Subject: Fast line-following robot for school contests

We're a small workshop that makes robot kits for schools, sold from our catalogue both as kits and ready built. Teachers keep asking for a fast line-following robot for the national school contest, and we'd like to sell about 600 a year. It should be mid-priced: cost matters, but a slow robot won't sell.

The contest's size box is 160 mm long, 120 mm wide and 50 mm high. The track is flat, with a 20 mm line and board joints of up to 1 mm. The robot waits behind a start gate 100 to 400 mm ahead and must leave by itself when the gate opens. On a straight it should reach 3 m/s within a metre. We'd like it under 280 g, running for 0.3 hours on a charge from an ordinary hobby charger.

Pupils program it by USB with the free software they already know. They must be able to swap a dead controller by hand and build the kit without soldering. They will also plug the battery in backwards, block a wheel and forget to switch off, and none of that may ruin the robot. Allow for a hand pressing down with 20 N above a wheel, or 10 N elsewhere on the chassis or on whatever watches the gate.

Next year we want a four-wheel-drive version, so the chassis should already accept a second pair of drive units.

Two people do all our cutting, machining and assembly. We can pay for one simple mould, not a set of them.

# The design

**What the track asks of the drive**

Reaching 3 m/s in 1 m takes 3²/2 = 4.5 m/s². At the 280 g limit that is 1.26 N, or 0.63 N per driven wheel if two wheels drive. On a 43 mm wheel each axle needs 0.63 × 0.0215 = 0.014 N m, and 3 m/s is 1,330 rpm. The hand load matters more to the structure than the robot's own weight of 2.4 N.

**Two driven wheels and two balls**

A steered front axle needs a servo and linkage where the line sensors and gate sensor want to be. Two rear wheels that steer by their speed difference need neither. The nose then rides on ball casters. One central caster would take the middle of the sensor row. Two at 49 mm either side leave room for it, and the sensors lie 125.3 mm ahead of the axle against 124 for the balls, so the balls hold their height.

The motors lie tail to tail on one axle line. Their gearbox faces are 84 mm apart, so a motor longer than 42 mm wouldn't fit. The chosen one takes 39 mm with its solder tags, which leaves 6 mm between the tags for wires.

**Choosing the gear ratio**

I take a bought 12 V gearmotor, 16 mm across, with a 4:1 gearbox and 4,000 rpm. That is 9 m/s unloaded, which looks wasteful. But the same motor at 10:1 would turn at 1,320 rpm on a pack run down to 9.9 V, just short of 3 m/s even without load.

The motor gives 0.007 N m at 0.35 A, so about 0.04 N m at its 2 A stall. At 9.9 V and 3 m/s, 0.033 × (1 − 1,330/3,300) = 0.020 N m is left, against 0.014 needed. The tyres slip at about 0.02 N m by estimate, so grip and motor are well matched. The start lasts under a second, so exceeding the continuous rating is acceptable.

**Wheels without a break in the tread**

The hub is turned from 6061 aluminium, 39 × 9.5 mm, with a recess on the motor side and six holes to save mass. A radial set screw would have to pass through the tyre. Mine slants 32° out of the recess, so a straight key passes the rim. The silicone tyre is moulded onto the hub and keyed by a groove. This is where the one mould goes. A worn tyre means a new wheel.

**A bracket that rests the motor on its foot**

The wheel's middle is 12.75 mm outside the gearbox face. A hand above it puts about 21 N on the tyre. The bracket is 1 mm steel, laser-cut and bent once. Its thickness is exactly what lets the gearbox lie on the foot (9 mm axle height less 8 mm radius), so the foot takes most of the overhang off the bend. The eye that pilots the gearbox is reamed after bending.

**One flat chassis for both versions**

Using a large circuit board as the chassis would save a part, but a cracked nose would then cost the electronics too. I use a 4 mm black acrylic plate, laser-cut. It has a second set of motor holes 61 mm ahead of the first, which leaves 18 mm between the tyres.

With 10 N pressed down at the waist, its most stressed section, 31 mm ahead of the axle, is 27 mm wide net: 233 N mm / 72 mm³ = 3 MPa. With 20 N at the edge of a motor seat, 11.75 mm from the wheel's middle, the outer holes see at most 235 N mm / 47 mm³ = 5 MPa. With 10 N at the middle of the nose, the 11.5 mm strip ahead of each strap slot sees at most 170 N mm / 30.7 mm³ = 5.5 MPa. Acrylic breaks at about 70 MPa, which leaves room even for a threefold peak at a slot's corner. Strength alone would allow thinner sheet, but 4 mm is also the grip of the casters' snap. The caster cups are 11.9 mm in 12 mm seats. Only 2 mm of acrylic stands outside each seat, so it should carry no standing press-fit stress.

**Seeing the line and the gate**

Eight reflective sensors at 9.525 mm pitch span 66.7 mm, and a 20 mm line that lies within the row covers at least two. Their board hangs under the nose on two M2 screws with nuts as spacers, and the sensors ride 2.8 mm over the track.

The gate is watched by a bought M18 infrared switch with a range of 30 to 500 mm. It sits in a hot-bent 3 mm acrylic holder. With 10 N on the sensor's front end, the 9.7 mm left beside the eye sees at most 260 N mm / 14.6 mm³ = 18 MPa, a quarter of what breaks acrylic. Two 1.5 mm pads lift the holder so that the sensor ribbon runs beneath it.

**Electronics above the motors**

An Arduino Nano in sockets gives USB, familiar software and a swap by hand. The main board is 50.5 mm long. Lying low on the plate it would need that length between the two pairs of motor seats, where there is 37 mm. So it stands on 20 mm pillars, 3.3 mm above the motor cans. This costs height, as the check shows.

In the usual 8.5 mm sockets the Nano's USB shell would reach 51 mm, and its programming pins 55.6. So we buy it with loose headers, leave off the programming pins, which USB doesn't need, and cut the other pins to 3.5 mm for 5 mm sockets. The shell then reaches 47.5. We solder them on before the kit is packed. Spare Nanos need the same pins, so we sell them ready soldered: one bought elsewhere has long pins or loose ones.

The rear corners lie over the motors, so only the two front pillars carry the board. It is 2 mm FR4 for that reason.

A transistor blocks a reversed pack. Each motor is limited to 1.4 A and has a resettable fuse for a blocked wheel. The Nano stops the motors at 9.9 V, and a monitor cuts everything at 9.6 V, leaving 15 µA. The small slide switch only turns on a transistor, since its 0.3 A rating couldn't carry the motors.

**Battery and cables**

The pack is three lithium-polymer cells, 350 mAh, tied on the left beside the gate sensor and well forward. Its keyed connector lies on the open deck ahead of the main board, with 40 mm of slack in the leads. The balance plug hangs free for the charger. Ten ribbon wires run along the plate to the line board. The motor wires come soldered to the motors and clamp into screw terminals.

**Building and servicing it**

Casters snap in first. Each motor is screwed to its bracket on the bench and the two are set down as one. A spanner holds the nuts from the side while the screws are turned from below. Then come wheels, line board, pillars, the gate sensor in its holder, the main board with its Nano, and last the battery. With its four screws out and its wires released, a drive slides out sideways from under the main board.

**Check against the brief**

- Length 160 mm: met, 156.5.
- Width 120 mm: not shown yet, 119.0 nominal. Shaft end play of 0.1 mm a side and both brackets pushed 0.2 mm outward in their holes give 119.0 + 2 × 0.1 + 2 × 0.2 = 119.6. With the motor holes 0.5 mm further out on each side that would be 120.6, and the robot would fit only with its brackets pushed inward at assembly, which pupils may not do. Whether the bend and the wheel's place on its shaft stay within the last 0.2 mm a side has to be worked out; if they don't, the motor holes must move inward.
- Height 50 mm: missed. The Nano stays below it at 47.5, but the ribbon loops reach about 54 and the gate sensor's wires about 52. Before release the ribbon and gate plugs need angled headers, whose places on the board have to be worked out. The model doesn't have them yet.
- 3 m/s within 1 m: met on paper; grip to be tested.
- 1 mm joints: the sensors clear them, at 2.8 mm; how the caster balls take them at speed is to be tested.
- 20 mm line: met, two sensors or more.
- Gate at 100 to 400 mm: within the sensor's rated range; a dark gate, which reflects less, is to be tested, and so is the start by itself when it opens.
- 280 g: met, about 240 by estimate.
- 0.3 hours: 3.9 Wh at 10 W is 0.39 h, or 0.31 h using 80% of the charge; to be tested.
- Hobby charger: met, by the pack's own plug and the balance plug.
- USB, controller swap, no soldering by pupils: met, with spare Nanos from us.
- Reversed pack, blocked wheel, left on: covered by the circuit; to be tested. How many weeks an emptied pack survives the 15 µA is still to be worked out.
- Hand loads: met by calculation for plate and holder; the brackets, the gearmotors' output bushes and the casters to be tested.
- Second pair of drives: the plate accepts them, but the pack, its connector and the wires nearby must move, and the board drives only two motors.
- 600 a year with one mould: one mould is enough; the hours for two people, who also cut and solder the Nanos' pins, are still to be checked.
- Mid price: not costed; parts and hours must be priced before release.

Weak spots remain. The main board's rear end is unsupported and gives a little under a screwdriver; that it stays clear of the motors is to be tested. The gate sensor's lens is flush with the nose, so a head-on crash may load its holder, and acrylic is brittle. The sensor must be set back in its nuts, so that the plate hits first. The pack shifts the centre of mass about 4 mm left. The caster balls run dry and will collect dust, so the instructions must include cleaning them.

design.py (build123d, millimetres) builds the pieces and their assembly, and ends with product, the parts list, where each made piece names the folder of its shop programs. Its other words: bodies: what moves as one, the first standing still; joins: how the copies of a body hold; joints: a tree, each at 0 in the pose drawn; holds_by: the pair that keeps a setting, or hand, or load; flexible: thin and springy; stops: copies that meet at the end of a range; couples: gears, screws, belts and cables; rolls: how it runs on the floor; cables: drawn only; order: each copy with the way it comes from, and how far; show: about six seconds of the product at work; slack: loose by nature, but captive; along: threaded on before the wire is fixed; yearly: how many are made in a year; spec: the ratings, loads, sizes and flows of such a product; drives: what moves each axis; unit: two parts of one bought reducer or screw. Part 1 of 2:

FILE: design.py
"""Fast line follower: two driven rear wheels, two ball casters, an eight-channel line bar and a start-gate sensor.

x points to the robot's right, y forward, z up; the origin is on the floor under the middle of the axle.
"""
import math
from functools import cache

from build123d import *


UP = (Align.CENTER, Align.CENTER, Align.MIN)
DOWN = (Align.CENTER, Align.CENTER, Align.MAX)
FROM_BELOW = Rot(180, 0, 0)
SIDES = (1, -1)  # right, left

# Fasteners: M2 pan heads and M3 button heads (diameter, height), and ISO 4032 nuts (across flats, height)
PAN_HEAD, BUTTON_HEAD = (4, 1.6), (5.7, 1.65)
NUT = {2: (4, 1.6), 3: (5.5, 2.4)}
M2_CLEAR, M3_CLEAR = 2.2, 3.2

# Wheel
TYRE_D, TYRE_W, TYRE_EDGE = 43, 8.5, 0.5
HUB_D, HUB_W, HUB_CHAMFER = 39, 9.5, 0.3
RECESS_D, RECESS_DEPTH, RECESS_CORNER = 32.5, 4, 0.2
HUB_HOLES, HUB_HOLE_D, HUB_HOLE_CIRCLE = 6, 7.5, 24.5
HUB_BORE = 3  # H7, for the gearmotor's 3 mm D shaft
KEY_Z, KEY_W, KEY_DEPTH = 2, 2, 0.5  # groove that keys the tyre to the rim
# The set screw slants out of the recess, so that a straight key passes the rim and the tread stays whole. It weighs what its hole takes away: the wheel is in balance.
SET_SCREW_D, SET_SCREW_PITCH, SET_SCREW_L, SET_SCREW_TIP_D, SET_SCREW_KEY, SET_SPOT_D = 2.5, 0.45, 4, 1.5, 1.3, 2.8
SET_TILT, SET_AIM_Z, SET_THREAD_L = 32, 8.2, 4.5  # its slant, where its line meets the axle, and how far from there the thread ends at a spot face
WHEEL_OUT = 59.5
WHEEL_IN = WHEEL_OUT - HUB_W
TYRE_Z = (HUB_W - TYRE_W) / 2
AXLE_Z = TYRE_D / 2
WHEEL_TURN = {1: 260, -1: 255}

# Chassis plate
PLATE_T, PLATE_TOP = 4, 12.5
PLATE_Z = PLATE_TOP - PLATE_T
DECK_X, DECK_HALF = 43, 12  # each of the four motor seats
DECK_Y = (0, 61)
TAIL_Y, TAIL_X, TAIL_CORNER_X = -4, 13.5, 21.5
WAIST_X, NECK_X = 29, 38
LOBE_X, LOBE_Y, NOSE_Y = 57, 112, 135
NOTCH_X, NOTCH_Y = 23.5, 127
STRAP_SLOT_X, STRAP_SLOT_Y, STRAP_SLOT_SKEW = (15, 24), (75.5, 108), 7.5
WAIST_SLOT_X, WAIST_SLOT_Y, WAIST_SLOT_W, WAIST_SLOT_L = 23, 30.5, 4, 21
WINDOW_Y, WINDOW_W, WINDOW_L, WINDOW_R = 28, 24, 14, 6.5
SLOT_CORNER = 0.5

# Gearmotor, along z from the gearbox's face
MOTOR_X = 42
GEARBOX_D, GEARBOX_L, GEARBOX_WALL, GEARBOX_FRONT, GEARBOX_BACK = 16, 10.5, 0.5, 3.5, 1.5
FACE_SCREW_R, FACE_SCREW_L = 5.5, 3
BOSS_D, BOSS_L = 6, 1.5
SHAFT_D, SHAFT_FLAT, SHAFT_FLAT_L = 2.99, 1, 12  # the flat's distance from the axis, and its length
SHAFT_L = WHEEL_OUT - MOTOR_X
CAN_D, CAN_FLATS, CAN_L, CAN_WALL, CAN_TURN = 15.4, 12, 25, 0.5, 30
CAP_L, CAP_BOSS_D, CAP_BOSS_L, TAG_R, TAG_L = 1.5, 5, 1.5, 5.5, 2
MODULE, PINION_TEETH, GEAR_TEETH = 0.2, 14, 28  # two like stages
STAGE = GEAR_TEETH / PINION_TEETH
LAY_X, LAY_PIN_D = MODULE * (PINION_TEETH + GEAR_TEETH) / 2, 1
OUTPUT_MESH_Z, INPUT_MESH_Z, GEAR_W = -5.8, -8.6, 2.2
ROTOR_SHAFT_D, ROTOR_D, ROTOR_Z, ROTOR_L, MAGNET_BORE = 1.5, 9.4, -27.5, 12, 10
COMMUTATOR_D, COMMUTATOR_Z, COMMUTATOR_L = 3, -33.5, 3.5
ROTOR_BUSH_D, ROTOR_BUSH_L, BUSH_PLAY = 3.5, 1.5, 0.04
CAN_END = -GEARBOX_L - CAN_L

# Motor bracket
BRACKET_H = AXLE_Z - PLATE_TOP
BRACKET_T = BRACKET_H - GEARBOX_D / 2  # 1 mm sheet: the gearbox lies on the foot, which takes the wheel's overhang off the bend
BRACKET_BEND_R, BRACKET_FOOT_X, BRACKET_FOOT_HALF, BRACKET_CORNER = 0.8, 20.5, 11.5, 2
BRACKET_HOLE_X, BRACKET_HOLE_Y = (23, 30.75, 38.5), 8.75
BRACKET_EYE_D, BRACKET_SCREW_HOLE = BOSS_D + 0.1, 2.4  # the eye pilots the gearbox's boss
BRACKET_RELIEF_W, BRACKET_RELIEF_X = 7, -2  # window through the bend that clears the gearbox's edge; the lower screw's hole runs into it

# Casters
CASTER_X, CASTER_Y, CASTER_SEAT_D, CASTER_TOP = 49, 124, 12, 16
CASTER_PLAY, CASTER_LEAD_IN, CASTER_WALL, CASTER_FLANGE_D, CASTER_FLANGE_T = 0.1, 0.3, 0.6, 13.5, 1  # the cup has play and leaves the acrylic unstressed
CASTER_BEAD = 0.3  # on the thin skirt, snaps over the top of the plate; the flange under it carries the nose
BALL_D, BALL_PLAY, CASTER_LIP_Z = 10, 0.1, 3

# Headers and plugs, on the 2.54 mm grid
PITCH, PIN, PIN_HOLE, PIN_OUT, PIN_TAIL = 2.54, 0.64, 1, 6, 3
BAR_H, SOCKET_H, SOCKET_DEPTH, SOCKET_SPRING = 2.5, 5, 4, 1.2
PIN_GRIP = 0.04  # interference of a pin in its bar or contact
PLUG_W, PLUG_H, GATE_PLUG_H = 2.45, 12, 9.5
CONTACT_W, CONTACT_Z, CRIMP_DEPTH = 1.6, 1, 2.5

# Main board; its x and y are the robot's
PILLAR_L, PILLAR_STUD, PILLAR_AF, PILLAR_X, PILLAR_Y = 20, 6, 4.7, 25, 45.5
BOARD_T = 2
BOARD_EAR, BOARD_REAR_HOLE_Y, BOARD_REAR, BOARD_FRONT = 3, 1, 3.5, 46.5
BOARD_Z = PLATE_TOP + PILLAR_L
BOARD_TOP = BOARD_Z + BOARD_T
TERMINAL_X, TERMINAL_Y = {"left": -21, "battery": -11.3, "right": 21.5}, 7.7
TERMINAL_PITCH, TERMINAL_W, TERMINAL_DEEP, TERMINAL_H, TERMINAL_HOLE, TERMINAL_ENTRY_Z = 3.5, 7.4, 6.6, 8.5, 1.2, 2.4
CLAMP_SIZE = (2.7, 3.6, 4.4)
HEADERS = {"signal": (-5.3, 36, 8), "supply": (-12.9, 39, 2), "gate": (22.3, 39.5, 3), "spare": (-2.5, 42.5, 5)}  # x, y, pins
MODE_X, MODE_Y, MODE_W, MODE_L, MODE_H, MODE_ROWS, MODE_HOLE = 11.5, 36.5, 9.2, 9.8, 6, 7.62, 0.8
SWITCH_X, SWITCH_Y, SWITCH_W, SWITCH_L, SWITCH_H, SWITCH_PITCH, SWITCH_TRAVEL = -4.3, 7.7, 3.5, 7, 2.6, 1.5, 2

# Arduino Nano: two rows of 15 pins, 15.24 apart
NANO_Y, NANO_L, NANO_W, NANO_T, NANO_PINS, NANO_ROWS, NANO_HOLE_D = 20.2, 43.2, 17.8, 1.6, 15, 15.24, 1.8
NANO_PIN_OUT = 3.5  # cut short for the low sockets
NANO_Z = BOARD_TOP + SOCKET_H + BAR_H
NANO_CHIP_X, NANO_RESET_X, NANO_RESISTOR_X, NANO_LED_X, NANO_ICSP_X, NANO_USB_X = 6, -4.2, -9, -12, -19, 18.2
USB_L, USB_W, USB_H = 9.2, 7.7, 3.9  # mini-B socket

# Line bar; its origin lies between the two screws
BAR_Y, BAR_SCREWS, BAR_L, BAR_W, BAR_T, BAR_FRONT = 131.8, 69.85, 74.9, 12.7, 0.8, 2.5
BAR_SPACER_NUTS, BAR_SCREW_L = 2, 18  # the sensors ride 2.8 and the screw heads 2.9 over the track
BAR_TOP = PLATE_Z - BAR_SPACER_NUTS * NUT[2][1]
BAR_Z = BAR_TOP - BAR_T
BAR_HEADER = (-3.8, -1.4, 11)
BAR_CHANNELS, BAR_SENSOR_PITCH, BAR_SENSOR_Y = 8, 9.525, -6.5
BAR_TEST_Y, BAR_TEST_HOLE = 1.1, 0.8
BAR_SPARE_HOLES, BAR_SPARE_Y = (15.7, 20.6), -0.5
BAR_SPARE_PADS = ((27.5, 4), (-30, 2))  # middle and count of each row along the front edge

# Gate sensor (M18 x 1), along z from its tail, and its holder
GATE_Z, GATE_TAIL_Y, GATE_L, GATE_D, GATE_BORE = 33, 87.5, 47.5, 18, 15
GATE_CAP_L, GATE_TAIL_L, GATE_CORD_DROP, GATE_CORD_D, GATE_RELIEF_L = 3.5, 1, 4, 3.2, 9
GATE_PITCH, GATE_THREAD_DEPTH, GATE_PLAIN_L = 1, 0.4, 6
RING_D, RING_KNURL_L, RING_AF, RING_L, RING_RIBS = 24.5, 5.2, 21.5, 7.5, 80
HOLDER_T, HOLDER_BEND_R, HOLDER_TOP, HOLDER_EYE_D = 3, 3, 48, 18.3
HOLDER_HALF, HOLDER_REAR, HOLDER_Y, HOLDER_CORNER = 14, 96, 107.5, 1
HOLDER_BOLT_X, HOLDER_BOLT_Y = 10, 100.5
SPACER_X, SPACER_L = 7, 1.5  # the foot lies with its whole length on two pads, and the ribbon runs between them
HOLDER_Z = PLATE_TOP + SPACER_L

# Battery, three cells; its origin is the middle of its underside
PACK_X, PACK_Y, PACK_W, PACK_L, PACK_H, PACK_CORNER = -30.3, 96.5, 24.5, 39, 22, 2.5
PACK_WRAP, PACK_PAD, PACK_TAIL = 0.5, 1.5, 7
TIE_Y, TIE_W, TIE_T, TIE_HEAD = (84, 105), 2.5, 1, (4.5, 4.6, 3.8)
BALANCE_AT, BALANCE_YAW, BALANCE_ROLL, BALANCE_SIZE = (-9, 42, 21.5), -36, -35, (22, 14, 6.5)
BALANCE_PIVOT = (-16, 47, 0)  # it is swung straight about here and drawn forward and up for charging
CONNECTOR_AT, CONNECTOR_YAW, CONNECTOR_SIZE = (8, 62), -35, (23, 6.4, 3.8)  # on the open deck ahead of the main board, where fingers reach both halves

# Wires
JUMPER_D, MOTOR_WIRE_D, LEAD_D, SLEEVE_D = 1.35, 1.4, 1.7, 2.2
RIBBON_TOP = PLATE_TOP + JUMPER_D + 0.05
RIBBON_COLOURS = ("black", "white", "#b9b4b4", "#7a45b0", "#1f55b5", "#1f9a58", "#f2d21c", "#f5862a", "#d22b26", "#7a4630")
RED, BLACK, BLUE, BROWN = "#c8242a", "black", "#1f3f9a", "#6a3420"


def row(x, y, count, pitch=PITCH):
    """The places of a row of pins along x, from right to left."""
    return [(x + ((count - 1) / 2 - k) * pitch, y) for k in range(count)]


def both_sides(points):
    return [(side * x, y) for side in SIDES for x, y in points]


def rounded_outline(corners):
    """A sketch through (x, y, radius) corners."""
    with BuildSketch() as outline:
        Polygon(*[corner[:2] for corner in corners], align=None)
        for x, y, radius in corners:
            if radius:
                fillet(outline.vertices().sort_by_distance((x, y, 0))[0], radius)
    return outline.sketch


def symmetric(corners):
    """The right half's corners, rear to front, and their mirror image."""
    return corners + [(-x, y, radius) for x, y, radius in reversed(corners)]


# ---------------------------------------------------------------- made pieces

MOTOR_HOLES = both_sides([(x, y + way * BRACKET_HOLE_Y) for y in DECK_Y for x in BRACKET_HOLE_X for way in SIDES])
MOTOR_BOLTS = both_sides([(x, way * BRACKET_HOLE_Y) for x in BRACKET_HOLE_X[::2] for way in SIDES])
PILLARS = both_sides([(PILLAR_X, PILLAR_Y)])
HOLDER_BOLTS = both_sides([(HOLDER_BOLT_X, HOLDER_BOLT_Y)])
BAR_BOLTS = both_sides([(BAR_SCREWS / 2, BAR_Y)])
CASTERS = both_sides([(CASTER_X, CASTER_Y)])


def make_chassis_plate():
    rear, middle = DECK_Y
    outline = symmetric([
        (TAIL_X, TAIL_Y, 8), (TAIL_CORNER_X, rear - DECK_HALF, 1), (DECK_X, rear - DECK_HALF, 3.5), (DECK_X, rear + DECK_HALF, 3.5),
        (WAIST_X, rear + DECK_HALF, 8), (WAIST_X, middle - DECK_HALF, 5), (DECK_X, middle - DECK_HALF, 3.5), (DECK_X, middle + DECK_HALF, 3.5),
        (NECK_X, middle + DECK_HALF, 1), (NECK_X, LOBE_Y, 5.5), (LOBE_X, LOBE_Y, 7), (LOBE_X, NOSE_Y, 7),
        (NOTCH_X + NOSE_Y - NOTCH_Y, NOSE_Y, 1), (NOTCH_X, NOTCH_Y, 1)])
    (inner, outer), (start, end) = STRAP_SLOT_X, STRAP_SLOT_Y
    strap_slot = rounded_outline([(outer, start, SLOT_CORNER), (outer, end, SLOT_CORNER), (inner, end + STRAP_SLOT_SKEW, SLOT_CORNER), (inner, start + STRAP_SLOT_SKEW, SLOT_CORNER)])
    with BuildPart() as plate:
        with BuildSketch():
            add(rounded_outline(outline))
            add([strap_slot, strap_slot.mirror(Plane.YZ)], mode=Mode.SUBTRACT)
            with Locations(*both_sides([(WAIST_SLOT_X, WAIST_SLOT_Y)])):
                RectangleRounded(WAIST_SLOT_W, WAIST_SLOT_L, SLOT_CORNER, mode=Mode.SUBTRACT)
            with Locations((0, WINDOW_Y)):
                RectangleRounded(WINDOW_W, WINDOW_L, WINDOW_R, mode=Mode.SUBTRACT)
        extrude(amount=PLATE_T)
        with Locations(*MOTOR_HOLES, *PILLARS, *HOLDER_BOLTS):
            Hole(M3_CLEAR / 2)
        with Locations(*BAR_BOLTS):
            Hole(M2_CLEAR / 2)
        with Locations(*[Pos(x, y) * FROM_BELOW for x, y in CASTERS]):
            CounterSinkHole(CASTER_SEAT_D / 2, CASTER_SEAT_D / 2 + CASTER_LEAD_IN, counter_sink_angle=90)
    return plate.part


def bracket_foot():
    """The foot as far as the bend, with the gearbox's face at x = 0."""
    tail, bend = BRACKET_FOOT_X - MOTOR_X, -BRACKET_BEND_R
    return rounded_outline([(tail, -BRACKET_FOOT_HALF, BRACKET_CORNER), (bend, -BRACKET_FOOT_HALF, BRACKET_CORNER),
                            (bend, BRACKET_FOOT_HALF, BRACKET_CORNER), (tail, BRACKET_FOOT_HALF, BRACKET_CORNER)])


BRACKET_HOLES = [(x - MOTOR_X, way * BRACKET_HOLE_Y) for x in BRACKET_HOLE_X for way in SIDES]


def make_motor_bracket():
    outer = BRACKET_BEND_R + BRACKET_T
    with BuildPart() as bracket:
        extrude(bracket_foot(), amount=BRACKET_T)
        with BuildSketch(Plane.XZ):  # the bend
            with Locations((-BRACKET_BEND_R, outer)):
                Circle(outer)
                Circle(BRACKET_BEND_R, mode=Mode.SUBTRACT)
                Rectangle(outer, outer, align=(Align.MIN, Align.MAX), mode=Mode.INTERSECT)
        extrude(amount=GEARBOX_D / 2, both=True)
        with BuildSketch(Plane.YZ):  # the face that the 16 mm gearbox is screwed to
            with BuildLine():
                Polyline((GEARBOX_D / 2, BRACKET_H), (GEARBOX_D / 2, outer), (-GEARBOX_D / 2, outer), (-GEARBOX_D / 2, BRACKET_H))
                CenterArc((0, BRACKET_H), GEARBOX_D / 2, 0, 180)
            make_face()
            with Locations((0, BRACKET_H)):
                Circle(BRACKET_EYE_D / 2, mode=Mode.SUBTRACT)
            with Locations(*[(0, BRACKET_H + way * FACE_SCREW_R) for way in SIDES]):
                Circle(BRACKET_SCREW_HOLE / 2, mode=Mode.SUBTRACT)
            Rectangle(BRACKET_SCREW_HOLE, BRACKET_H - FACE_SCREW_R, align=(Align.CENTER, Align.MIN), mode=Mode.SUBTRACT)
        extrude(amount=BRACKET_T, dir=(1, 0, 0))
        with Locations((BRACKET_RELIEF_X, 0)):
            Box(BRACKET_T - BRACKET_RELIEF_X, BRACKET_RELIEF_W, outer, align=(Align.MIN, Align.CENTER, Align.MIN), mode=Mode.SUBTRACT)
        with Locations(*BRACKET_HOLES):
            Hole(M3_CLEAR / 2)
    return bracket.part


def on_set_screw(distance):
    """A place on the set screw's line, so far from the axle, with z pointing out of the hub."""
    return Pos(0, 0, SET_AIM_Z) * Rot(0, 90 + SET_TILT, 0) * Pos(0, 0, distance)


def make_wheel_hub():
    rim, recess, bore, c = HUB_D / 2, RECESS_D / 2, HUB_BORE / 2, HUB_CHAMFER
    with BuildPart() as hub:
        with BuildSketch(Plane.XZ) as section:
            Polygon((bore, RECESS_DEPTH + c), (bore + c, RECESS_DEPTH), (recess, RECESS_DEPTH), (recess, c), (recess + c, 0), (rim - c, 0), (rim, c),
                    (rim, KEY_Z), (rim - KEY_DEPTH, KEY_Z), (rim - KEY_DEPTH, KEY_Z + KEY_W), (rim, KEY_Z + KEY_W),
                    (rim, HUB_W - c), (rim - c, HUB_W), (bore, HUB_W), align=None)
            fillet(section.vertices().sort_by_distance((recess, RECESS_DEPTH, 0))[0], RECESS_CORNER)
        revolve(axis=Axis.Z)
        with PolarLocations(HUB_HOLE_CIRCLE / 2, HUB_HOLES, start_angle=180 / HUB_HOLES):
            Hole(HUB_HOLE_D / 2)
        with Locations(on_set_screw(0)):
            Cylinder(SET_SCREW_D / 2, SET_THREAD_L, align=UP, mode=Mode.SUBTRACT)
        with Locations(on_set_screw(SET_THREAD_L)):
            Cylinder(SET_SPOT_D / 2, 2 * SET_THREAD_L, align=UP, mode=Mode.SUBTRACT)
    return hub.part


def make_tyre():
    rim, tread = HUB_D / 2, TYRE_D / 2
    section = rounded_outline([(rim, TYRE_Z, 0), (tread, TYRE_Z, TYRE_EDGE), (tread, TYRE_Z + TYRE_W, TYRE_EDGE), (rim, TYRE_Z + TYRE_W, 0),
                               (rim, KEY_Z + KEY_W, 0), (rim - KEY_DEPTH, KEY_Z + KEY_W, 0), (rim - KEY_DEPTH, KEY_Z, 0), (rim, KEY_Z, 0)])
    with BuildPart() as tyre:
        revolve(Plane.XZ * section, axis=Axis.Z)
    return tyre.part


def holder_foot():
    """The foot as far as the bend, with the upright's rear face at y = 0."""
    rear, bend = HOLDER_REAR - HOLDER_Y, -HOLDER_BEND_R
    return rounded_outline([(-HOLDER_HALF, rear, HOLDER_CORNER), (HOLDER_HALF, rear, HOLDER_CORNER), (HOLDER_HALF, bend, 0), (-HOLDER_HALF, bend, 0)])


def holder_upright():
    """The upright from the end of the bend, with its round head."""
    start = HOLDER_Z + HOLDER_BEND_R + HOLDER_T
    eye, head = GATE_Z - start, HOLDER_TOP - HOLDER_HALF - start
    with BuildSketch() as upright:
        with BuildLine():
            Polyline((-HOLDER_HALF, head), (-HOLDER_HALF, 0), (HOLDER_HALF, 0), (HOLDER_HALF, head))
            CenterArc((0, head), HOLDER_HALF, 0, 180)
        make_face()
        with Locations((0, eye)):
            Circle(HOLDER_EYE_D / 2, mode=Mode.SUBTRACT)  # for an M18 x 1 sensor barrel
    return upright.sketch


def make_sensor_holder():
    outer = HOLDER_BEND_R + HOLDER_T
    with BuildPart() as holder:
        extrude(holder_foot(), amount=HOLDER_T)
        with BuildSketch(Plane.YZ):  # the bend
            with Locations((-HOLDER_BEND_R, outer)):
                Circle(outer)
                Circle(HOLDER_BEND_R, mode=Mode.SUBTRACT)
                Rectangle(outer, outer, align=(Align.MIN, Align.MAX), mode=Mode.INTERSECT)
        extrude(amount=HOLDER_HALF, both=True)
        extrude(Plane.XZ.shift_origin((0, 0, outer)) * holder_upright(), amount=HOLDER_T, dir=(0, 1, 0))
        with Locations(*[(x, y - HOLDER_Y) for x, y in HOLDER_BOLTS]):
            Hole(M3_CLEAR / 2)
    return holder.part


def make_holder_spacer():
    """The right pad, about its bolt; the left one is the same, turned over."""
    with BuildPart() as spacer:
        with BuildSketch():
            with Locations((SPACER_X - HOLDER_BOLT_X, HOLDER_REAR - HOLDER_BOLT_Y)):
                RectangleRounded(HOLDER_HALF - SPACER_X, HOLDER_Y - HOLDER_BEND_R - HOLDER_REAR, HOLDER_CORNER, align=Align.MIN)
        extrude(amount=SPACER_L)
        Hole(M3_CLEAR / 2)
    return spacer.part


BOARD_MOUNTS = PILLARS + both_sides([(PILLAR_X, BOARD_REAR_HOLE_Y)])
NANO_PIN_ROWS = [row(0, way * NANO_ROWS / 2, NANO_PINS) for way in (-1, 1)]
HEADER_PINS = [pin for header in HEADERS.values() for pin in row(*header)]
TERMINAL_PINS = [pin for x in TERMINAL_X.values() for pin in row(x, TERMINAL_Y, 2, TERMINAL_PITCH)]
MODE_PINS = [pin for way in (-1, 1) for pin in row(0, way * MODE_ROWS / 2, 3)]
SWITCH_PADS = [(0, (k - 0.5) * SWITCH_PITCH) for k in range(3)]


def main_board_outline():
    edge, ear = PILLAR_X + BOARD_EAR, PILLAR_X - BOARD_EAR
    rear, front, round_end = BOARD_REAR_HOLE_Y - BOARD_EAR, PILLAR_Y + BOARD_EAR, BOARD_EAR - 0.2
    return rounded_outline(symmetric([(ear, BOARD_REAR, 1), (ear, rear, round_end), (edge, rear, round_end), (edge, front, round_end),
                                      (ear + 1, front, 2), (ear - 1, BOARD_FRONT, 2)]))


def make_main_board():
    with BuildPart() as board:
        with BuildSketch():
            add(main_board_outline())
            for d, places in ((M3_CLEAR, BOARD_MOUNTS),
                              (PIN_HOLE, [(x, NANO_Y + y) for pins in NANO_PIN_ROWS for x, y in pins]),
                              (PIN_HOLE, HEADER_PINS),
                              (TERMINAL_HOLE, TERMINAL_PINS),
                              (MODE_HOLE, [(MODE_X + x, MODE_Y + y) for x, y in MODE_PINS])):
                with Locations(*places):
                    Circle(d / 2, mode=Mode.SUBTRACT)
        extrude(amount=BOARD_T)
    return board.part


BAR_MOUNTS = both_sides([(BAR_SCREWS / 2, 0)]) + [(x, BAR_SPARE_Y) for x in BAR_SPARE_HOLES]
BAR_TEST_PINS = [(x, BAR_TEST_Y) for x, y in row(*BAR_HEADER)[:BAR_CHANNELS]]
BAR_SPARE_PINS = [pin for x, count in BAR_SPARE_PADS for pin in row(x, BAR_TEST_Y, count)]


def line_board_outline():
    with BuildSketch() as outline:
        with Locations((0, BAR_FRONT - BAR_W / 2)):
            Rectangle(BAR_L, BAR_W)
    return outline.sketch


def make_line_board():
    with BuildPart() as board:
        with BuildSketch():
            add(line_board_outline())
            for d, places in ((M2_CLEAR, BAR_MOUNTS), (PIN_HOLE, row(*BAR_HEADER)), (BAR_TEST_HOLE, BAR_TEST_PINS + BAR_SPARE_PINS)):
                with Locations(*places):
                    Circle(d / 2, mode=Mode.SUBTRACT)
        extrude(amount=BAR_T)
    return board.part


# ---------------------------------------------------------------- gearmotor, bought

def gear_outline(teeth):
    """Spur teeth with straight flanks, the first on +x."""
    pitch = MODULE * teeth / 2
    flank = ((pitch - 1.25 * MODULE, 0.95 * MODULE), (pitch, 0.7 * MODULE), (pitch + MODULE, 0.22 * MODULE))  # radius, half thickness
    tooth = [(r, -half / r) for r, half in flank] + [(r, half / r) for r, half in reversed(flank)]
    with BuildSketch() as outline:
        Polygon(*[(r * math.cos(a + k * math.tau / teeth), r * math.sin(a + k * math.tau / teeth)) for k in range(teeth) for r, a in tooth], align=None)
    return outline.sketch


def can_outline(inset=0):
    with BuildSketch() as outline:
        Circle(CAN_D / 2 - inset)
        Rectangle(CAN_FLATS - 2 * inset, CAN_D, mode=Mode.INTERSECT)
    return outline.sketch


def make_gearbox_case():
    room = GEARBOX_L - GEARBOX_FRONT - GEARBOX_BACK
    with BuildPart() as case:
        Cylinder(GEARBOX_D / 2, GEARBOX_L, align=DOWN)
        chamfer(case.edges().filter_by(GeomType.CIRCLE), 0.4)
        for z in (-1.2, 1.2 - GEARBOX_L):  # seams between the sleeve and the end plates
            with Locations((0, 0, z)):
                Torus(GEARBOX_D / 2, 0.15, mode=Mode.SUBTRACT)
        with Locations((0, 0, -GEARBOX_FRONT)):
            Cylinder(GEARBOX_D / 2 - GEARBOX_WALL, room, align=DOWN, mode=Mode.SUBTRACT)
            with Locations((LAY_X, 0)):
                Cylinder(LAY_PIN_D / 2, room, align=DOWN)
        Cylinder(BOSS_D / 2, GEARBOX_FRONT, align=DOWN, mode=Mode.SUBTRACT)
        Hole(ROTOR_BUSH_D / 2)
        with Locations(*[(0, way * FACE_SCREW_R) for way in SIDES]):
            Cylinder(1, FACE_SCREW_L, align=DOWN, mode=Mode.SUBTRACT)
    return case.part


def make_output_bush():
    with BuildPart() as bush:
        with Locations((0, 0, BOSS_L)):
            Cylinder(BOSS_D / 2, BOSS_L + GEARBOX_FRONT, align=DOWN)
        chamfer(bush.edges().sort_by(Axis.Z)[-1], 0.3)
        Hole((SHAFT_D + BUSH_PLAY) / 2)
    return bush.part


def make_output_shaft():
    with BuildPart() as shaft:
        with Locations((0, 0, OUTPUT_MESH_Z)):
            Cylinder(SHAFT_D / 2, SHAFT_L - OUTPUT_MESH_Z, align=UP)
        chamfer(shaft.edges().sort_by(Axis.Z)[-1], 0.3)
        with Locations((SHAFT_FLAT, 0, SHAFT_L)):
            Box(SHAFT_D, SHAFT_D, SHAFT_FLAT_L, align=(Align.MIN, Align.CENTER, Align.MAX), mode=Mode.SUBTRACT)
        extrude(Plane.XY.offset(OUTPUT_MESH_Z) * gear_outline(GEAR_TEETH), amount=GEAR_W)
        with Locations((0, 0, BOSS_L + 0.05)):  # retaining clip
            Cylinder(2.4, 0.5, align=UP)
    return shaft.part


def make_lay_gear():
    with BuildPart() as gear:
        extrude(Plane.XY.offset(INPUT_MESH_Z) * gear_outline(GEAR_TEETH), amount=GEAR_W)
        extrude(Plane.XY.offset(INPUT_MESH_Z + GEAR_W) * gear_outline(PINION_TEETH), amount=OUTPUT_MESH_Z - INPUT_MESH_Z)
        with Locations((0, 0, INPUT_MESH_Z)):  # thrust collar
            Cylinder(LAY_PIN_D, 0.3, align=DOWN)
        Hole((LAY_PIN_D + BUSH_PLAY) / 2, depth=GEARBOX_L)
    return gear.part


def make_motor_can():
    with BuildPart() as can:
        extrude(Plane.XY.offset(-GEARBOX_L) * can_outline(), amount=-CAN_L)
        fillet(can.faces().sort_by(Axis.Z)[-1].edges(), 0.4)
        extrude(Plane.XY.offset(-GEARBOX_L - CAN_WALL) * can_outline(CAN_WALL), amount=-CAN_L, mode=Mode.SUBTRACT)
        Hole(ROTOR_BUSH_D / 2, depth=GEARBOX_L + 1)
        with Locations(*[(0, way * CAN_D / 2, -GEARBOX_L - 2.5) for way in SIDES]):  # vents
            Box(4, 2, 1, mode=Mode.SUBTRACT)
        with Locations(*[(way * CAN_FLATS / 2, 0, CAN_END) for way in SIDES]):  # notches that key the end cap
            Box(2, 4, 2, mode=Mode.SUBTRACT)
    return can.part


def make_motor_magnets():
    with BuildPart() as magnets:
        with BuildSketch(Plane.XY.offset(ROTOR_Z - 1)):
            add(can_outline(CAN_WALL))
            Circle(MAGNET_BORE / 2, mode=Mode.SUBTRACT)
            Rectangle(CAN_D, 4, mode=Mode.SUBTRACT)
        extrude(amount=ROTOR_L + 2)
    return magnets.part


def make_motor_brush():
    tag_end = CAN_END - CAP_L - TAG_L
    with BuildPart() as brush:
        with Locations((0, TAG_R, tag_end)):  # solder tag, through the end cap
            Box(COMMUTATOR_D + 0.4, 0.3, COMMUTATOR_Z + 2 - tag_end, align=UP)
        with Locations((COMMUTATOR_D / 2 + 0.07, TAG_R, COMMUTATOR_Z + 0.5)):  # leaf, pressing on the commutator
            Box(0.18, TAG_R + 1, 1.5, align=(Align.CENTER, Align.MAX, Align.MIN))
    return brush.part


def make_motor_end_cap():
    with BuildPart() as cap:
        extrude(Plane.XY.offset(CAN_END) * can_outline(), amount=-CAP_L)
        with Locations((0, 0, CAN_END - CAP_L)):
            Cylinder(CAP_BOSS_D / 2, CAP_BOSS_L, align=DOWN)
        fillet(cap.faces().sort_by(Axis.Z)[0].edges(), 0.6)
        extrude(Plane.XY.offset(CAN_END) * can_outline(CAN_WALL), amount=1)
        with Locations(*[(way * (CAN_FLATS - CAN_WALL) / 2, 0, CAN_END) for way in SIDES]):
            Box(CAN_WALL, 4, 1, align=UP)
        with Locations((0, 0, CAN_END + 1)):
            Cylinder(ROTOR_BUSH_D / 2, ROTOR_BUSH_L + 1, align=DOWN, mode=Mode.SUBTRACT)
        with PolarLocations(0, 2):
            add(make_motor_brush(), mode=Mode.SUBTRACT)
    return cap.part


def make_armature_bushes():
    with BuildPart() as bushes:
        with BuildSketch(Plane.XY.offset(-GEARBOX_L + 0.5), Plane.XY.offset(CAN_END + 1)):
            Circle(ROTOR_BUSH_D / 2)
            Circle((ROTOR_SHAFT_D + BUSH_PLAY) / 2, mode=Mode.SUBTRACT)
        extrude(amount=-ROTOR_BUSH_L)
    return bushes.part


@cache
def make_armature():
    with BuildPart() as armature:
        with BuildSketch(Plane.XY.offset(ROTOR_Z)):  # three laminated poles
            Circle(ROTOR_D / 2)
            Circle(ROTOR_D / 2 - 0.7, mode=Mode.SUBTRACT)
            with PolarLocations(ROTOR_D / 2, 3, start_angle=60):
                Rectangle(2, 1.4, mode=Mode.SUBTRACT)
            with PolarLocations(2.1, 3):
                Rectangle(4.2, 1.4)
            Circle(1.4)
        extrude(amount=ROTOR_L)
        with Locations((0, 0, CAN_END - 1)):
            Cylinder(ROTOR_SHAFT_D / 2, INPUT_MESH_Z - CAN_END + 1, align=UP)
        with Locations((0, 0, COMMUTATOR_Z)):
            Cylinder(COMMUTATOR_D / 2, COMMUTATOR_L, align=UP)
        with Locations((0, 0, CAN_END + 1.1), (0, 0, -GEARBOX_L - 2.1)):  # thrust collars
            Cylinder(1.2, 1, align=UP)
        extrude(Plane.XY.offset(INPUT_MESH_Z) * gear_outline(PINION_TEETH), amount=GEAR_W)
    return armature.part


def make_armature_windings():
    with BuildPart() as windings:
        with Locations((0, 0, ROTOR_Z + ROTOR_L / 2)):
            with PolarLocations(2.5, 3):
                Box(2, 3.6, ROTOR_L + 3)
                Box(2, 1.4, ROTOR_L, mode=Mode.SUBTRACT)
    return windings.part


# ---------------------------------------------------------------- casters, sensor and battery, bought

def make_caster_cup():
    skirt, flange = (CASTER_SEAT_D - CASTER_PLAY) / 2, PLATE_Z - CASTER_FLANGE_T
    bore = skirt - CASTER_WALL
    with BuildPart() as cup:
        with BuildSketch(Plane.XZ):
            Polygon((0, CASTER_LIP_Z), (bore, CASTER_LIP_Z), (skirt, BALL_D / 2), (skirt, flange), (CASTER_FLANGE_D / 2, flange), (CASTER_FLANGE_D / 2, PLATE_Z),
                    (skirt, PLATE_Z), (skirt, PLATE_TOP), (skirt + CASTER_BEAD, PLATE_TOP + CASTER_BEAD), (skirt + CASTER_BEAD, PLATE_TOP + 1),
                    (skirt - 0.1, CASTER_TOP), (bore, CASTER_TOP), (bore, PLATE_Z), (0, PLATE_Z), align=None)
        revolve(axis=Axis.Z)
        with Locations((0, 0, BALL_D / 2)):
            Sphere(BALL_D / 2 + CASTER_WALL, arc_size1=0, align=UP)  # dome over the ball, free of the skirt
            Sphere((BALL_D + BALL_PLAY) / 2, mode=Mode.SUBTRACT)
    return cup.part


def make_caster_ball():
    with BuildPart() as ball:
        Sphere(BALL_D / 2)
    return ball.part


def make_gate_barrel():
    with BuildPart() as barrel:
        with BuildSketch(Plane.XY.offset(GATE_TAIL_L)):
            Circle(GATE_D / 2)
            Circle(GATE_BORE / 2, mode=Mode.SUBTRACT)
        extrude(amount=GATE_L - GATE_TAIL_L - GATE_CAP_L)
        with BuildSketch(Plane.XZ):  # the moulded thread's turns, as rings
            with Locations(*[(GATE_D / 2, z) for z in range(GATE_PLAIN_L + GATE_PITCH, int(GATE_L - GATE_CAP_L), GATE_PITCH)]):
                RegularPolygon(GATE_THREAD_DEPTH, 3, rotation=180)
        revolve(axis=Axis.Z, mode=Mode.SUBTRACT)
    return barrel.part


def make_gate_lens_cap():
    with BuildPart() as cap:
        with Locations((0, 0, GATE_L)):
            Cylinder(GATE_D / 2 - 0.3, GATE_CAP_L, align=DOWN)
            fillet(cap.edges().sort_by(Axis.Z)[-1], 0.5)
            Cylinder(GATE_BORE / 2, GATE_CAP_L + 2, align=DOWN)
            Cylinder(GATE_BORE / 2 - 0.3, 2, align=DOWN, mode=Mode.SUBTRACT)
        with Locations(*[(way * 3.5, 0, GATE_L - 2) for way in SIDES]):  # emitter's and receiver's lenses
            Cone(3.4, 2, 1.2, align=UP)
        fillet([edge for edge in cap.edges().filter_by(GeomType.CIRCLE) if abs(edge.radius - 2) < 0.01], 2)
    return cap.part


def make_gate_tail_cap():
    with BuildPart() as cap:
        Cylinder(GATE_D / 2 - 0.5, GATE_TAIL_L, align=UP)
        Cylinder(GATE_BORE / 2, GATE_TAIL_L + 2, align=UP)
        with Locations((0, -GATE_CORD_DROP)):  # cord's strain relief
            Cone(2.8, 3.6, GATE_RELIEF_L, align=DOWN)
            with Locations((0, 0, 1 - GATE_RELIEF_L)):
                Cylinder(3.2, 1)
            Cylinder(GATE_CORD_D / 2 + 0.05, 2 * GATE_RELIEF_L, mode=Mode.SUBTRACT)
        with Locations((4.5, 1.5)):  # range trimmer
            Cylinder(1.5, 1, align=UP, mode=Mode.SUBTRACT)
            with Locations((0, 0, 1)):
                Box(0.6, 2.4, 1, mode=Mode.SUBTRACT)
        with Locations((-4, 1)):  # signal lamp
            Sphere(1.2)
    return cap.part


def make_gate_circuit():
    """Board with its modulator, emitter and receiver."""
    length = GATE_L - GATE_TAIL_L - GATE_CAP_L - 10
    with BuildPart() as circuit:
        with Locations((0, 0, GATE_TAIL_L + 2)):
            Box(GATE_BORE - 0.1, 1, length, align=UP)
            with Locations((0, 1.2, length / 2)):
                Box(4, 1.5, 9)
            with Locations(*[(way * 3.5, 0, length) for way in SIDES]):
                Cylinder(2.5, 5, align=UP)
    return circuit.part


def make_ring_nut():
    with BuildPart() as nut:
        with BuildSketch():
            Circle(RING_D / 2)
            with PolarLocations(RING_D / 2, RING_RIBS):
                Rectangle(0.45, 0.45, rotation=45, mode=Mode.SUBTRACT)
        extrude(amount=RING_KNURL_L)
        with BuildSketch(Plane.XY.offset(RING_KNURL_L / 2)):  # groove between the two knurled bands
            Circle(RING_D)
            Circle(RING_D / 2 - 0.6, mode=Mode.SUBTRACT)
        extrude(amount=0.25, both=True, mode=Mode.SUBTRACT)
        with BuildSketch(Plane.XY.offset(RING_KNURL_L)):
            RegularPolygon(RING_AF / 2, 6, major_radius=False)
            Circle(RING_D / 2 - 0.6, mode=Mode.INTERSECT)
        extrude(amount=RING_L - RING_KNURL_L)
        Hole(GATE_D / 2)
    return nut.part


def pack_section(inset=0):
    with BuildSketch() as section:
        with Locations((0, PACK_H / 2)):
            RectangleRounded(PACK_W - 2 * inset, PACK_H - 2 * inset, PACK_CORNER - inset)
    return section.sketch


def make_pack_cells():
    """Three pouch cells in one foil sleeve."""
    with BuildPart() as cells:
        with BuildSketch(Plane.XZ.offset(PACK_L / 2)):
            with Locations((0, PACK_H / 2)):
                Rectangle(PACK_W, PACK_H - 2 * PACK_WRAP)
            add(pack_section(), mode=Mode.INTERSECT)
        extrude(amount=PACK_PAD - PACK_L)
    return cells.part


def make_pack_wrap():
    """Black card over top and bottom, and a foam pad over the front."""
    with BuildPart() as wrap:
        extrude(Plane.XZ.offset(PACK_L / 2) * pack_section(), amount=-PACK_L)
        fillet(wrap.faces().sort_by(Axis.Y)[-1].edges(), PACK_PAD - 0.2)
        with Locations((0, -PACK_PAD, PACK_H / 2)):
            Box(PACK_W + 1, PACK_L, PACK_H - 2 * PACK_WRAP, mode=Mode.SUBTRACT)
        with BuildSketch(Plane.XZ.offset(-PACK_L / 2)):  # mouth of the shrink sleeve
            with Locations((0, PACK_H / 2)):
                RectangleRounded(PACK_W - 4, PACK_H - 5, 6)
        extrude(amount=0.5, mode=Mode.SUBTRACT)
    return wrap.part


def make_pack_tab_cover():
    with BuildPart() as cover:
        with BuildSketch(Plane.XZ.offset(PACK_L / 2)):
            add(pack_section())
        with BuildSketch(Plane.XZ.offset(PACK_L / 2 + PACK_TAIL)):
            with Locations((0, PACK_H / 2 - 1)):
                RectangleRounded(PACK_W - 1, PACK_H - 8, PACK_CORNER)
        loft()
    return cover.part


def tie_corners(grow):
    left, right, top = PACK_X - PACK_W / 2 - grow, PACK_X + PACK_W / 2 + grow, PLATE_TOP + PACK_H + grow
    low, knee, slant = PLATE_Z - grow, PLATE_TOP + 0.5 - grow / 2, 0.1 + grow / 2
    return [(-NECK_X - slant, low, 0.1 + grow), (-STRAP_SLOT_X[1] + slant, low, 0.1 + grow), (right, knee, 1 + grow),
            (right, top, PACK_CORNER + grow), (left, top, PACK_CORNER + grow), (left, knee, 1 + grow)]


def make_cable_tie():
    """Drawn tight round the pack and the strip of plate between the left slot and the edge."""
    with BuildPart() as tie:
        with BuildSketch(Plane.XZ):
            add(rounded_outline(tie_corners(TIE_T)))
        extrude(amount=TIE_W / 2, both=True)
        with Locations(Location((PACK_X - PACK_W / 2 - 1.3, 0, PLATE_TOP + PACK_H + 0.2), (0, -35, 0))):  # ratchet head
            Box(*TIE_HEAD)
            with Locations((0, 0, TIE_HEAD[2] / 2)):
                Box(1.6, TIE_W + 0.4, 1.5, mode=Mode.SUBTRACT)
        extrude(Plane.XZ * rounded_outline(tie_corners(0)), amount=TIE_HEAD[1], both=True, mode=Mode.SUBTRACT)
    return tie.part


def make_balance_plug():
    length, width, height = BALANCE_SIZE
    with BuildPart() as plug:
        with Locations((-length / 2, 0)):
            Box(length - 6, width, height, align=(Align.MIN, Align.CENTER, Align.CENTER))  # clip that guards the wires
            fillet(plug.edges().filter_by(Axis.X), 1)
            Box(length, width - 2, height - 2, align=(Align.MIN, Align.CENTER, Align.CENTER))  # JST XH housing
        with Locations(*[(x, 0, height / 2) for x in (-7, -3, 1)]):  # grip ribs
            Box(0.8, width - 4, 0.8)
        with Locations(*[(x, way * width / 2, 0) for x in (-8, 1) for way in SIDES]):  # windows of the clip's catches
            Box(2.5, 1.6, 1.6, mode=Mode.SUBTRACT)
        with Locations(*[(length / 2, y, 0) for y, _ in row(0, 0, 4, 2.5)]):
            Box(6, 1, 1, mode=Mode.SUBTRACT)
    return plug.part


def make_battery_connector():
    """Plug and socket, mated, as one piece."""
    length, width, height = CONNECTOR_SIZE
    with BuildPart() as connector:
        Box(length, width, height, align=UP)
        chamfer(connector.edges().filter_by(Axis.X).group_by(Axis.Z)[-1], 0.6)
        with Locations((2, 0, height)):  # where plug and socket part
            Box(0.3, width, 1, mode=Mode.SUBTRACT)
    return connector.part


# ---------------------------------------------------------------- parts on the boards, bought

def square_pins(places, low, high, side=PIN):
    with BuildPart() as pins:
        with BuildSketch(Plane.XY.offset(low)):
            with Locations(*places):
                Rectangle(side, side)
        extrude(amount=high - low)
    return pins.part


def header_bar(count):
    with BuildSketch() as bar:
        Rectangle(count * PITCH, PITCH)
        with Locations(*[pin for way in SIDES for pin in row(0, way * PITCH / 2, count + 1)]):
            Rectangle(0.5, 0.5, rotation=45, mode=Mode.SUBTRACT)
        with Locations(*row(0, 0, count)):
            Rectangle(PIN - PIN_GRIP, PIN - PIN_GRIP, mode=Mode.SUBTRACT)
    return bar.sketch


def make_header_bar(count):
    with BuildPart() as bar:
        extrude(header_bar(count), amount=BAR_H)
    return bar.part


def make_header_pin(tail=PIN_TAIL):
    with BuildPart() as pin:
        with Locations((0, 0, -tail)):
            Box(PIN, PIN, tail + BAR_H + PIN_OUT, align=UP)
        chamfer(pin.edges().group_by(Axis.Z)[-1], 0.15)
    return pin.part


def make_plug(poles, height):
    with BuildPart() as plug:
        Box(PLUG_W + (poles - 1) * PITCH, PLUG_W, height, align=UP)
        add(square_pins(row(0, 0, poles), 0, CONTACT_Z, PIN_HOLE), mode=Mode.SUBTRACT)
        add(square_pins(row(0, 0, poles), CONTACT_Z, height, CONTACT_W - PIN_GRIP), mode=Mode.SUBTRACT)
        with Locations(*[(x, PLUG_W / 2, height / 2) for x, y in row(0, 0, poles)]):  # window of the contact's latch
            Box(1.3, 1.2, 2, mode=Mode.SUBTRACT)
            with Locations(*[(way * 0.55, 0, height / 5) for way in SIDES]):  # slits beside the latch's tongue
                Box(0.2, 1.2, height / 4, mode=Mode.SUBTRACT)
    return plug.part


def make_plug_contact(height):
    """A sprung box for the pin, and a crimp for the wire."""
    with BuildPart() as contact:
        with Locations((0, 0, CONTACT_Z)):
            Box(CONTACT_W, CONTACT_W, height - CONTACT_Z - 1, align=UP)
        Box(PIN - PIN_GRIP, PIN - PIN_GRIP, PIN_OUT + 0.2, align=UP, mode=Mode.SUBTRACT)
        with Locations((0, 0, height)):
            Cylinder(JUMPER_D / 2, CRIMP_DEPTH, align=DOWN, mode=Mode.SUBTRACT)
    return contact.part


def make_socket_strip():
    with BuildPart() as strip:
        Box(NANO_PINS * PITCH, 2.5, SOCKET_H, align=UP)
        add(square_pins(row(0, 0, NANO_PINS), 0, SOCKET_H - 1, SOCKET_SPRING - PIN_GRIP), mode=Mode.SUBTRACT)
        add(square_pins(row(0, 0, NANO_PINS), 0, SOCKET_H, 0.9), mode=Mode.SUBTRACT)
    return strip.part


def make_socket_contacts():
    """Fifteen separate contacts as one piece."""
    places = row(0, 0, NANO_PINS)
    with BuildPart() as contacts:
        add(square_pins(places, -PIN_TAIL, 0))
        add(square_pins(places, 0, SOCKET_H - 1, SOCKET_SPRING))  # spring forks
        add(square_pins(places, SOCKET_H - SOCKET_DEPTH, SOCKET_H, PIN - PIN_GRIP), mode=Mode.SUBTRACT)
    return contacts.part


def make_terminal_clamp():
    with BuildPart() as clamp:
        Cylinder(0.45, PIN_TAIL, align=DOWN)
        Box(*CLAMP_SIZE, align=UP)
        Cylinder(1.25, TERMINAL_H - 1.5, align=UP)  # its screw
        with Locations((0, 0, TERMINAL_H - 1.5)):
            Box(0.5, 2.6, 1, mode=Mode.SUBTRACT)
        with Locations((0, -0.4, TERMINAL_ENTRY_Z)):
            Box(2, 3, 2.2, mode=Mode.SUBTRACT)
    return clamp.part


def make_terminal_housing():
    half = TERMINAL_DEEP / 2
    with BuildPart() as housing:
        with BuildSketch(Plane.YZ):
            Polygon((-half, 0), (half, 0), (half, 5), (half - 1.2, TERMINAL_H), (0.9 - half, TERMINAL_H), (-half, 4.6), align=None)
        extrude(amount=TERMINAL_W / 2, both=True)
        with Locations(*row(0, 0, 2, TERMINAL_PITCH)):
            Cylinder(1.35, TERMINAL_H, align=UP, mode=Mode.SUBTRACT)
            Box(*CLAMP_SIZE, align=UP, mode=Mode.SUBTRACT)
            with Locations((0, -half, TERMINAL_ENTRY_Z)):  # wire entry
                Box(2.6, TERMINAL_DEEP, 3.2, mode=Mode.SUBTRACT)
        with Locations((TERMINAL_W / 2, -1.8, 3)):  # groove for ganging blocks
            Box(0.8, 0.8, TERMINAL_H, align=UP, mode=Mode.SUBTRACT)
    return housing.part


def make_mode_switch():
    with BuildPart() as switch:
        Box(MODE_W, MODE_L, MODE_H, align=UP)
        with Locations(*[(x, 0, MODE_H) for x, y in row(0, 0, 3)]):
            Box(1.5, 4, 1.2, align=DOWN, mode=Mode.SUBTRACT)
        add(square_pins(MODE_PINS, -PIN_TAIL, 0, 0.5))
    return switch.part


def make_mode_sliders():
    with BuildPart() as sliders:
        with Locations(*[(x, -1.1, MODE_H - 1.2) for x, y in row(0, 0, 3)]):
            Box(1.5, 1.6, 2, align=UP)
    return sliders.part


def make_power_switch():
    with BuildPart() as switch:
        Box(SWITCH_W, SWITCH_L, SWITCH_H, align=UP)
        with Locations((0, 0, SWITCH_H)):
            Box(1.7, 2 + SWITCH_TRAVEL, 1.5, align=DOWN, mode=Mode.SUBTRACT)
        with Locations(*[(way * SWITCH_W / 2, 0, 0) for way in SIDES]):  # windows of the folded frame
            Box(0.5, SWITCH_L - 2.5, SWITCH_H - 0.7, align=UP, mode=Mode.SUBTRACT)
        with Locations(*SWITCH_PADS):  # solder feet
            Box(SWITCH_W, 0.6, 0.3, align=UP)
    return switch.part


def make_power_lever():
    with BuildPart() as lever:
        with Locations((0, -SWITCH_TRAVEL / 2, SWITCH_H - 1.45)):
            Box(1.6, 2, 2.6, align=UP)
    return lever.part


NANO_PIN_PLACES = NANO_PIN_ROWS[0] + NANO_PIN_ROWS[1]
NANO_ICSP_PLACES = [(NANO_ICSP_X + way * PITCH / 2, k * PITCH) for way in SIDES for k in (-1, 0, 1)]
NANO_CHIP = Location((NANO_CHIP_X, 0, NANO_T), 45)


def make_nano_board():
    with BuildPart() as board:
        with BuildSketch():
            Rectangle(NANO_L, NANO_W)
            with Locations(*NANO_PIN_PLACES, *NANO_ICSP_PLACES):
                Rectangle(PIN, PIN, mode=Mode.SUBTRACT)
            with GridLocations((NANO_PINS + 1) * PITCH, NANO_ROWS, 2, 2):
                Circle(NANO_HOLE_D / 2, mode=Mode.SUBTRACT)
        extrude(amount=NANO_T)
    return board.part


def make_nano_pins():
    """Thirty separate pins as one piece; the programming pins are left off."""
    with BuildPart() as pins:
        add(square_pins(NANO_PIN_PLACES, -BAR_H - NANO_PIN_OUT, NANO_T + 1.4))
        with Locations(*[(x, y, NANO_T) for x, y in NANO_PIN_PLACES]):  # solder
            Cone(0.95, 0.5, 0.9, align=UP)
    return pins.part


def make_nano_bars():
    with BuildPart() as bars:
        for way in SIDES:
            extrude(Pos(0, way * NANO_ROWS / 2) * header_bar(NANO_PINS), amount=-BAR_H)
    return bars.part


def make_nano_chips():
    with BuildPart() as chips:
        with Locations(NANO_CHIP):  # ATmega328P
            Box(7, 7, 1.2, align=UP)
        chamfer(chips.faces().sort_by(Axis.Z)[-1].edges(), 0.25)
        with Locations(*[(NANO_RESISTOR_X, y, NANO_T) for y, _ in row(0, 0, 4, 2.2)]):
            Box(1.6, 0.9, 0.5, align=UP)
        with Locations((8, 0)):  # USB bridge and regulator on the underside
            Box(10, 4, 1.5, align=DOWN)
        with Locations((-10, 0)):
            Box(3.5, 6.5, 1.6, align=DOWN)
    return chips.part

def make_nano_metal():
    """USB shell, the processor's leads, the reset switch's frame and the resonator."""
    with BuildPart() as metal:
        with BuildSketch(Plane.YZ.offset(NANO_USB_X - USB_L / 2)) as mouth:
            half = USB_W / 2
            Polygon((0.5 - half, NANO_T), (half - 0.5, NANO_T), (half - 0.5, NANO_T + 1.4), (half, NANO_T + 2), (half, NANO_T + USB_H),
                    (-half, NANO_T + USB_H), (-half, NANO_T + 2), (0.5 - half, NANO_T + 1.4), align=None)
        extrude(amount=USB_L)
        with BuildSketch(Plane.YZ.offset(NANO_USB_X + USB_L / 2)):
            add(mouth.sketch_local)
            offset(amount=-0.35, kind=Kind.INTERSECTION)
            with Locations((0, NANO_T + 2.4)):
                Rectangle(5, 1, mode=Mode.SUBTRACT)
        extrude(amount=2.5 - USB_L, mode=Mode.SUBTRACT)
        with Locations(*[(NANO_USB_X + 1, way * 2, NANO_T + USB_H) for way in SIDES]):  # spring slots
            Box(4, 0.8, 1, mode=Mode.SUBTRACT)
        with Locations(*[(NANO_USB_X + x, way * 4.2, NANO_T) for x in (-3.2, 2) for way in SIDES]):  # solder feet
            Box(2, 2, 0.5, align=UP)
        with Locations(NANO_CHIP):
            with PolarLocations(4, 4):
                with GridLocations(0, 0.8, 1, 8):
                    Box(1, 0.4, 0.6, align=UP)
        with Locations((NANO_RESET_X, 0, NANO_T)):
            Box(3.6, 6, 1.5, align=UP)
        with Locations((-0.6, -3.6, NANO_T)):
            Box(1.3, 3.2, 0.9, align=UP)
    return metal.part


def make_nano_button_and_lamps():
    with BuildPart() as parts:
        with Locations((NANO_RESET_X, 0, NANO_T + 1.5)):
            Box(1.6, 3, 0.9, align=UP)
        with Locations(*[(NANO_LED_X, y, NANO_T) for y, _ in row(0, 0, 4, 2.2)]):
            Box(2, 1.25, 0.8, align=UP)
    return parts.part


# ---------------------------------------------------------------- fasteners, bought

def make_m2_screw(length):
    head, height = PAN_HEAD
    with BuildPart() as screw:
        Cylinder(head / 2, height, align=UP)
        fillet(screw.edges().sort_by(Axis.Z)[-1], height / 2)
        Cylinder(1, length, align=DOWN)
        chamfer(screw.edges().sort_by(Axis.Z)[0], 0.24)
        with Locations((0, 0, height)):  # cross recess
            with PolarLocations(0, 2, angular_range=180):
                Box(head / 2, 0.4, height / 2, align=DOWN, mode=Mode.SUBTRACT)
    return screw.part


def make_m3_screw(length):
    head, height = BUTTON_HEAD
    with BuildPart() as screw:
        with BuildSketch(Plane.XZ):
            with BuildLine():
                Polyline((1.3, height), (0, height), (0, -length), (1.15, -length), (1.5, 0.35 - length), (1.5, 0), (head / 2, 0), (head / 2, 0.4))
                RadiusArc((head / 2, 0.4), (1.3, height), -3.5)
            make_face()
        revolve(axis=Axis.Z)
        with BuildSketch(Plane.XY.offset(height)):
            RegularPolygon(1, 6, major_radius=False)
        extrude(amount=-1.1, mode=Mode.SUBTRACT)
    return screw.part


def hexagon(flats, height):
    """A hexagonal prism with turned ends."""
    with BuildPart() as prism:
        Cylinder(0.59 * flats, height, align=UP)
        chamfer(prism.edges().filter_by(GeomType.CIRCLE), 0.08 * flats)
        with BuildSketch():
            RegularPolygon(flats / 2, 6, major_radius=False)
        extrude(amount=height, mode=Mode.INTERSECT)
    return prism.part


def make_nut(d):
    with BuildPart() as nut:
        add(hexagon(*NUT[d]))
        Hole(d / 2)
    return nut.part


def make_set_screw():
    with BuildPart() as screw:
        Cylinder(SET_SCREW_D / 2, SET_SCREW_L, align=DOWN)
        chamfer(screw.edges().sort_by(Axis.Z)[0], (SET_SCREW_D - SET_SCREW_TIP_D) / 2)
        with BuildSketch():
            RegularPolygon(SET_SCREW_KEY / 2, 6, major_radius=False)
        extrude(amount=-2, mode=Mode.SUBTRACT)
    return screw.part


def make_pillar():
    with BuildPart() as pillar:
        add(hexagon(PILLAR_AF, PILLAR_L))
        Cylinder(1.5, PILLAR_STUD, align=UP, mode=Mode.SUBTRACT)
        with Locations((0, 0, PILLAR_L)):
            Cylinder(1.5, PILLAR_STUD, align=UP)
        chamfer(pillar.edges().sort_by(Axis.Z)[-1], 0.4)
    return pillar.part


# ---------------------------------------------------------------- places

def on_side(side):
    """The left drive is the right one turned half round."""
    return Rot(0, 0, 0 if side > 0 else 180)


def on_axle(side, x, turn=0):
    return on_side(side) * Plane((x, 0, AXLE_Z), x_dir=(0, 1, 0), z_dir=(1, 0, 0)).location * Rot(0, 0, turn)


def lay_turn(side):
    """The lay gear's angle at which it meshes with the output gear."""
    return 180 + 180 / PINION_TEETH - STAGE * WHEEL_TURN[side]


def armature_turn(side):
    return 180 / PINION_TEETH - STAGE * (lay_turn(side) - 180)


GEARBOXES = [on_axle(side, MOTOR_X) for side in SIDES]
CANS = [on_axle(side, MOTOR_X, CAN_TURN) for side in SIDES]
ARMATURES = [on_axle(side, MOTOR_X, armature_turn(side)) for side in SIDES]
WHEELS = [on_axle(side, WHEEL_IN, WHEEL_TURN[side]) for side in SIDES]
SET_SCREW_TIP = (SHAFT_FLAT + SET_SCREW_TIP_D / 2 * math.sin(math.radians(SET_TILT))) / math.cos(math.radians(SET_TILT))  # the edge of its tip bites the shaft's flat
SET_SCREWS = [place * on_set_screw(SET_SCREW_TIP + SET_SCREW_L) for place in WHEELS]
GATE = Plane((0, GATE_TAIL_Y, GATE_Z), x_dir=(-1, 0, 0), z_dir=(0, 1, 0)).location
PACK = Pos(PACK_X, PACK_Y, PLATE_TOP)
BALANCE = Pos(BALANCE_AT) * Rot(0, 0, BALANCE_YAW) * Rot(BALANCE_ROLL, 0, 0)
CONNECTOR = Location((*CONNECTOR_AT, RIBBON_TOP), CONNECTOR_YAW)
NANO = Pos(0, NANO_Y, NANO_Z)
ON_HEADER = {name: Pos(x, y, BOARD_TOP) for name, (x, y, count) in HEADERS.items()}
ON_BAR = Pos(BAR_HEADER[0], BAR_Y + BAR_HEADER[1], BAR_TOP)
BAR_PLUGS = [(x, BAR_Y + y, BAR_TOP + BAR_H) for k, (x, y) in enumerate(row(*BAR_HEADER)) if k != BAR_CHANNELS]  # the emitters' control pin stays bare
RIBBON_PLUGS = [(x, y, BOARD_TOP + BAR_H) for name in ("signal", "supply") for x, y in row(*HEADERS[name])]

if __name__ == "__main__":
    bracket, hub, tyre, set_screw = make_motor_bracket(), make_wheel_hub(), make_tyre(), make_set_screw()
    case, bush, shaft, lay_gear = make_gearbox_case(), make_output_bush(), make_output_shaft(), make_lay_gear()
    can, magnets, end_cap, brush = make_motor_can(), make_motor_magnets(), make_motor_end_cap(), make_motor_brush()
    armature, windings, armature_bushes = make_armature(), make_armature_windings(), make_armature_bushes()
    cup, ball, ring_nut, tie = make_caster_cup(), make_caster_ball(), make_ring_nut(), make_cable_tie()
    plug, plug_contact, gate_contact = make_plug(1, PLUG_H), make_plug_contact(PLUG_H), make_plug_contact(GATE_PLUG_H)
    pin, trimmed_pin = make_header_pin(), make_header_pin(BAR_T + 1)
    terminal, clamp, socket, contacts = make_terminal_housing(), make_terminal_clamp(), make_socket_strip(), make_socket_contacts()
    m3x8, m3x12, m2x3, m2_long = make_m3_screw(8), make_m3_screw(12), make_m2_screw(FACE_SCREW_L), make_m2_screw(BAR_SCREW_L)
    m3_nut, m2_nut, pillar, spacer = make_nut(3), make_nut(2), make_pillar(), make_holder_spacer()
    assembly = Compound(children=[
        Pos(0, 0, PLATE_Z) * make_chassis_plate(),  # Chassis plate-1
        *[Pos(x, y) * cup for x, y in CASTERS],  # Caster cup
        *[Pos(x, y, BALL_D / 2) * ball for x, y in CASTERS],  # Caster ball
        *[on_side(side) * Pos(MOTOR_X, 0, PLATE_TOP) * bracket for side in SIDES],  # Motor bracket
        *[Pos(x, y, PLATE_Z) * FROM_BELOW * m3x8 for x, y in MOTOR_BOLTS],  # Bracket screw
        *[Location((x, y, PLATE_TOP + BRACKET_T), 30) * m3_nut for x, y in MOTOR_BOLTS],  # Bracket nut
        *[place * case for place in GEARBOXES],  # Gearbox case
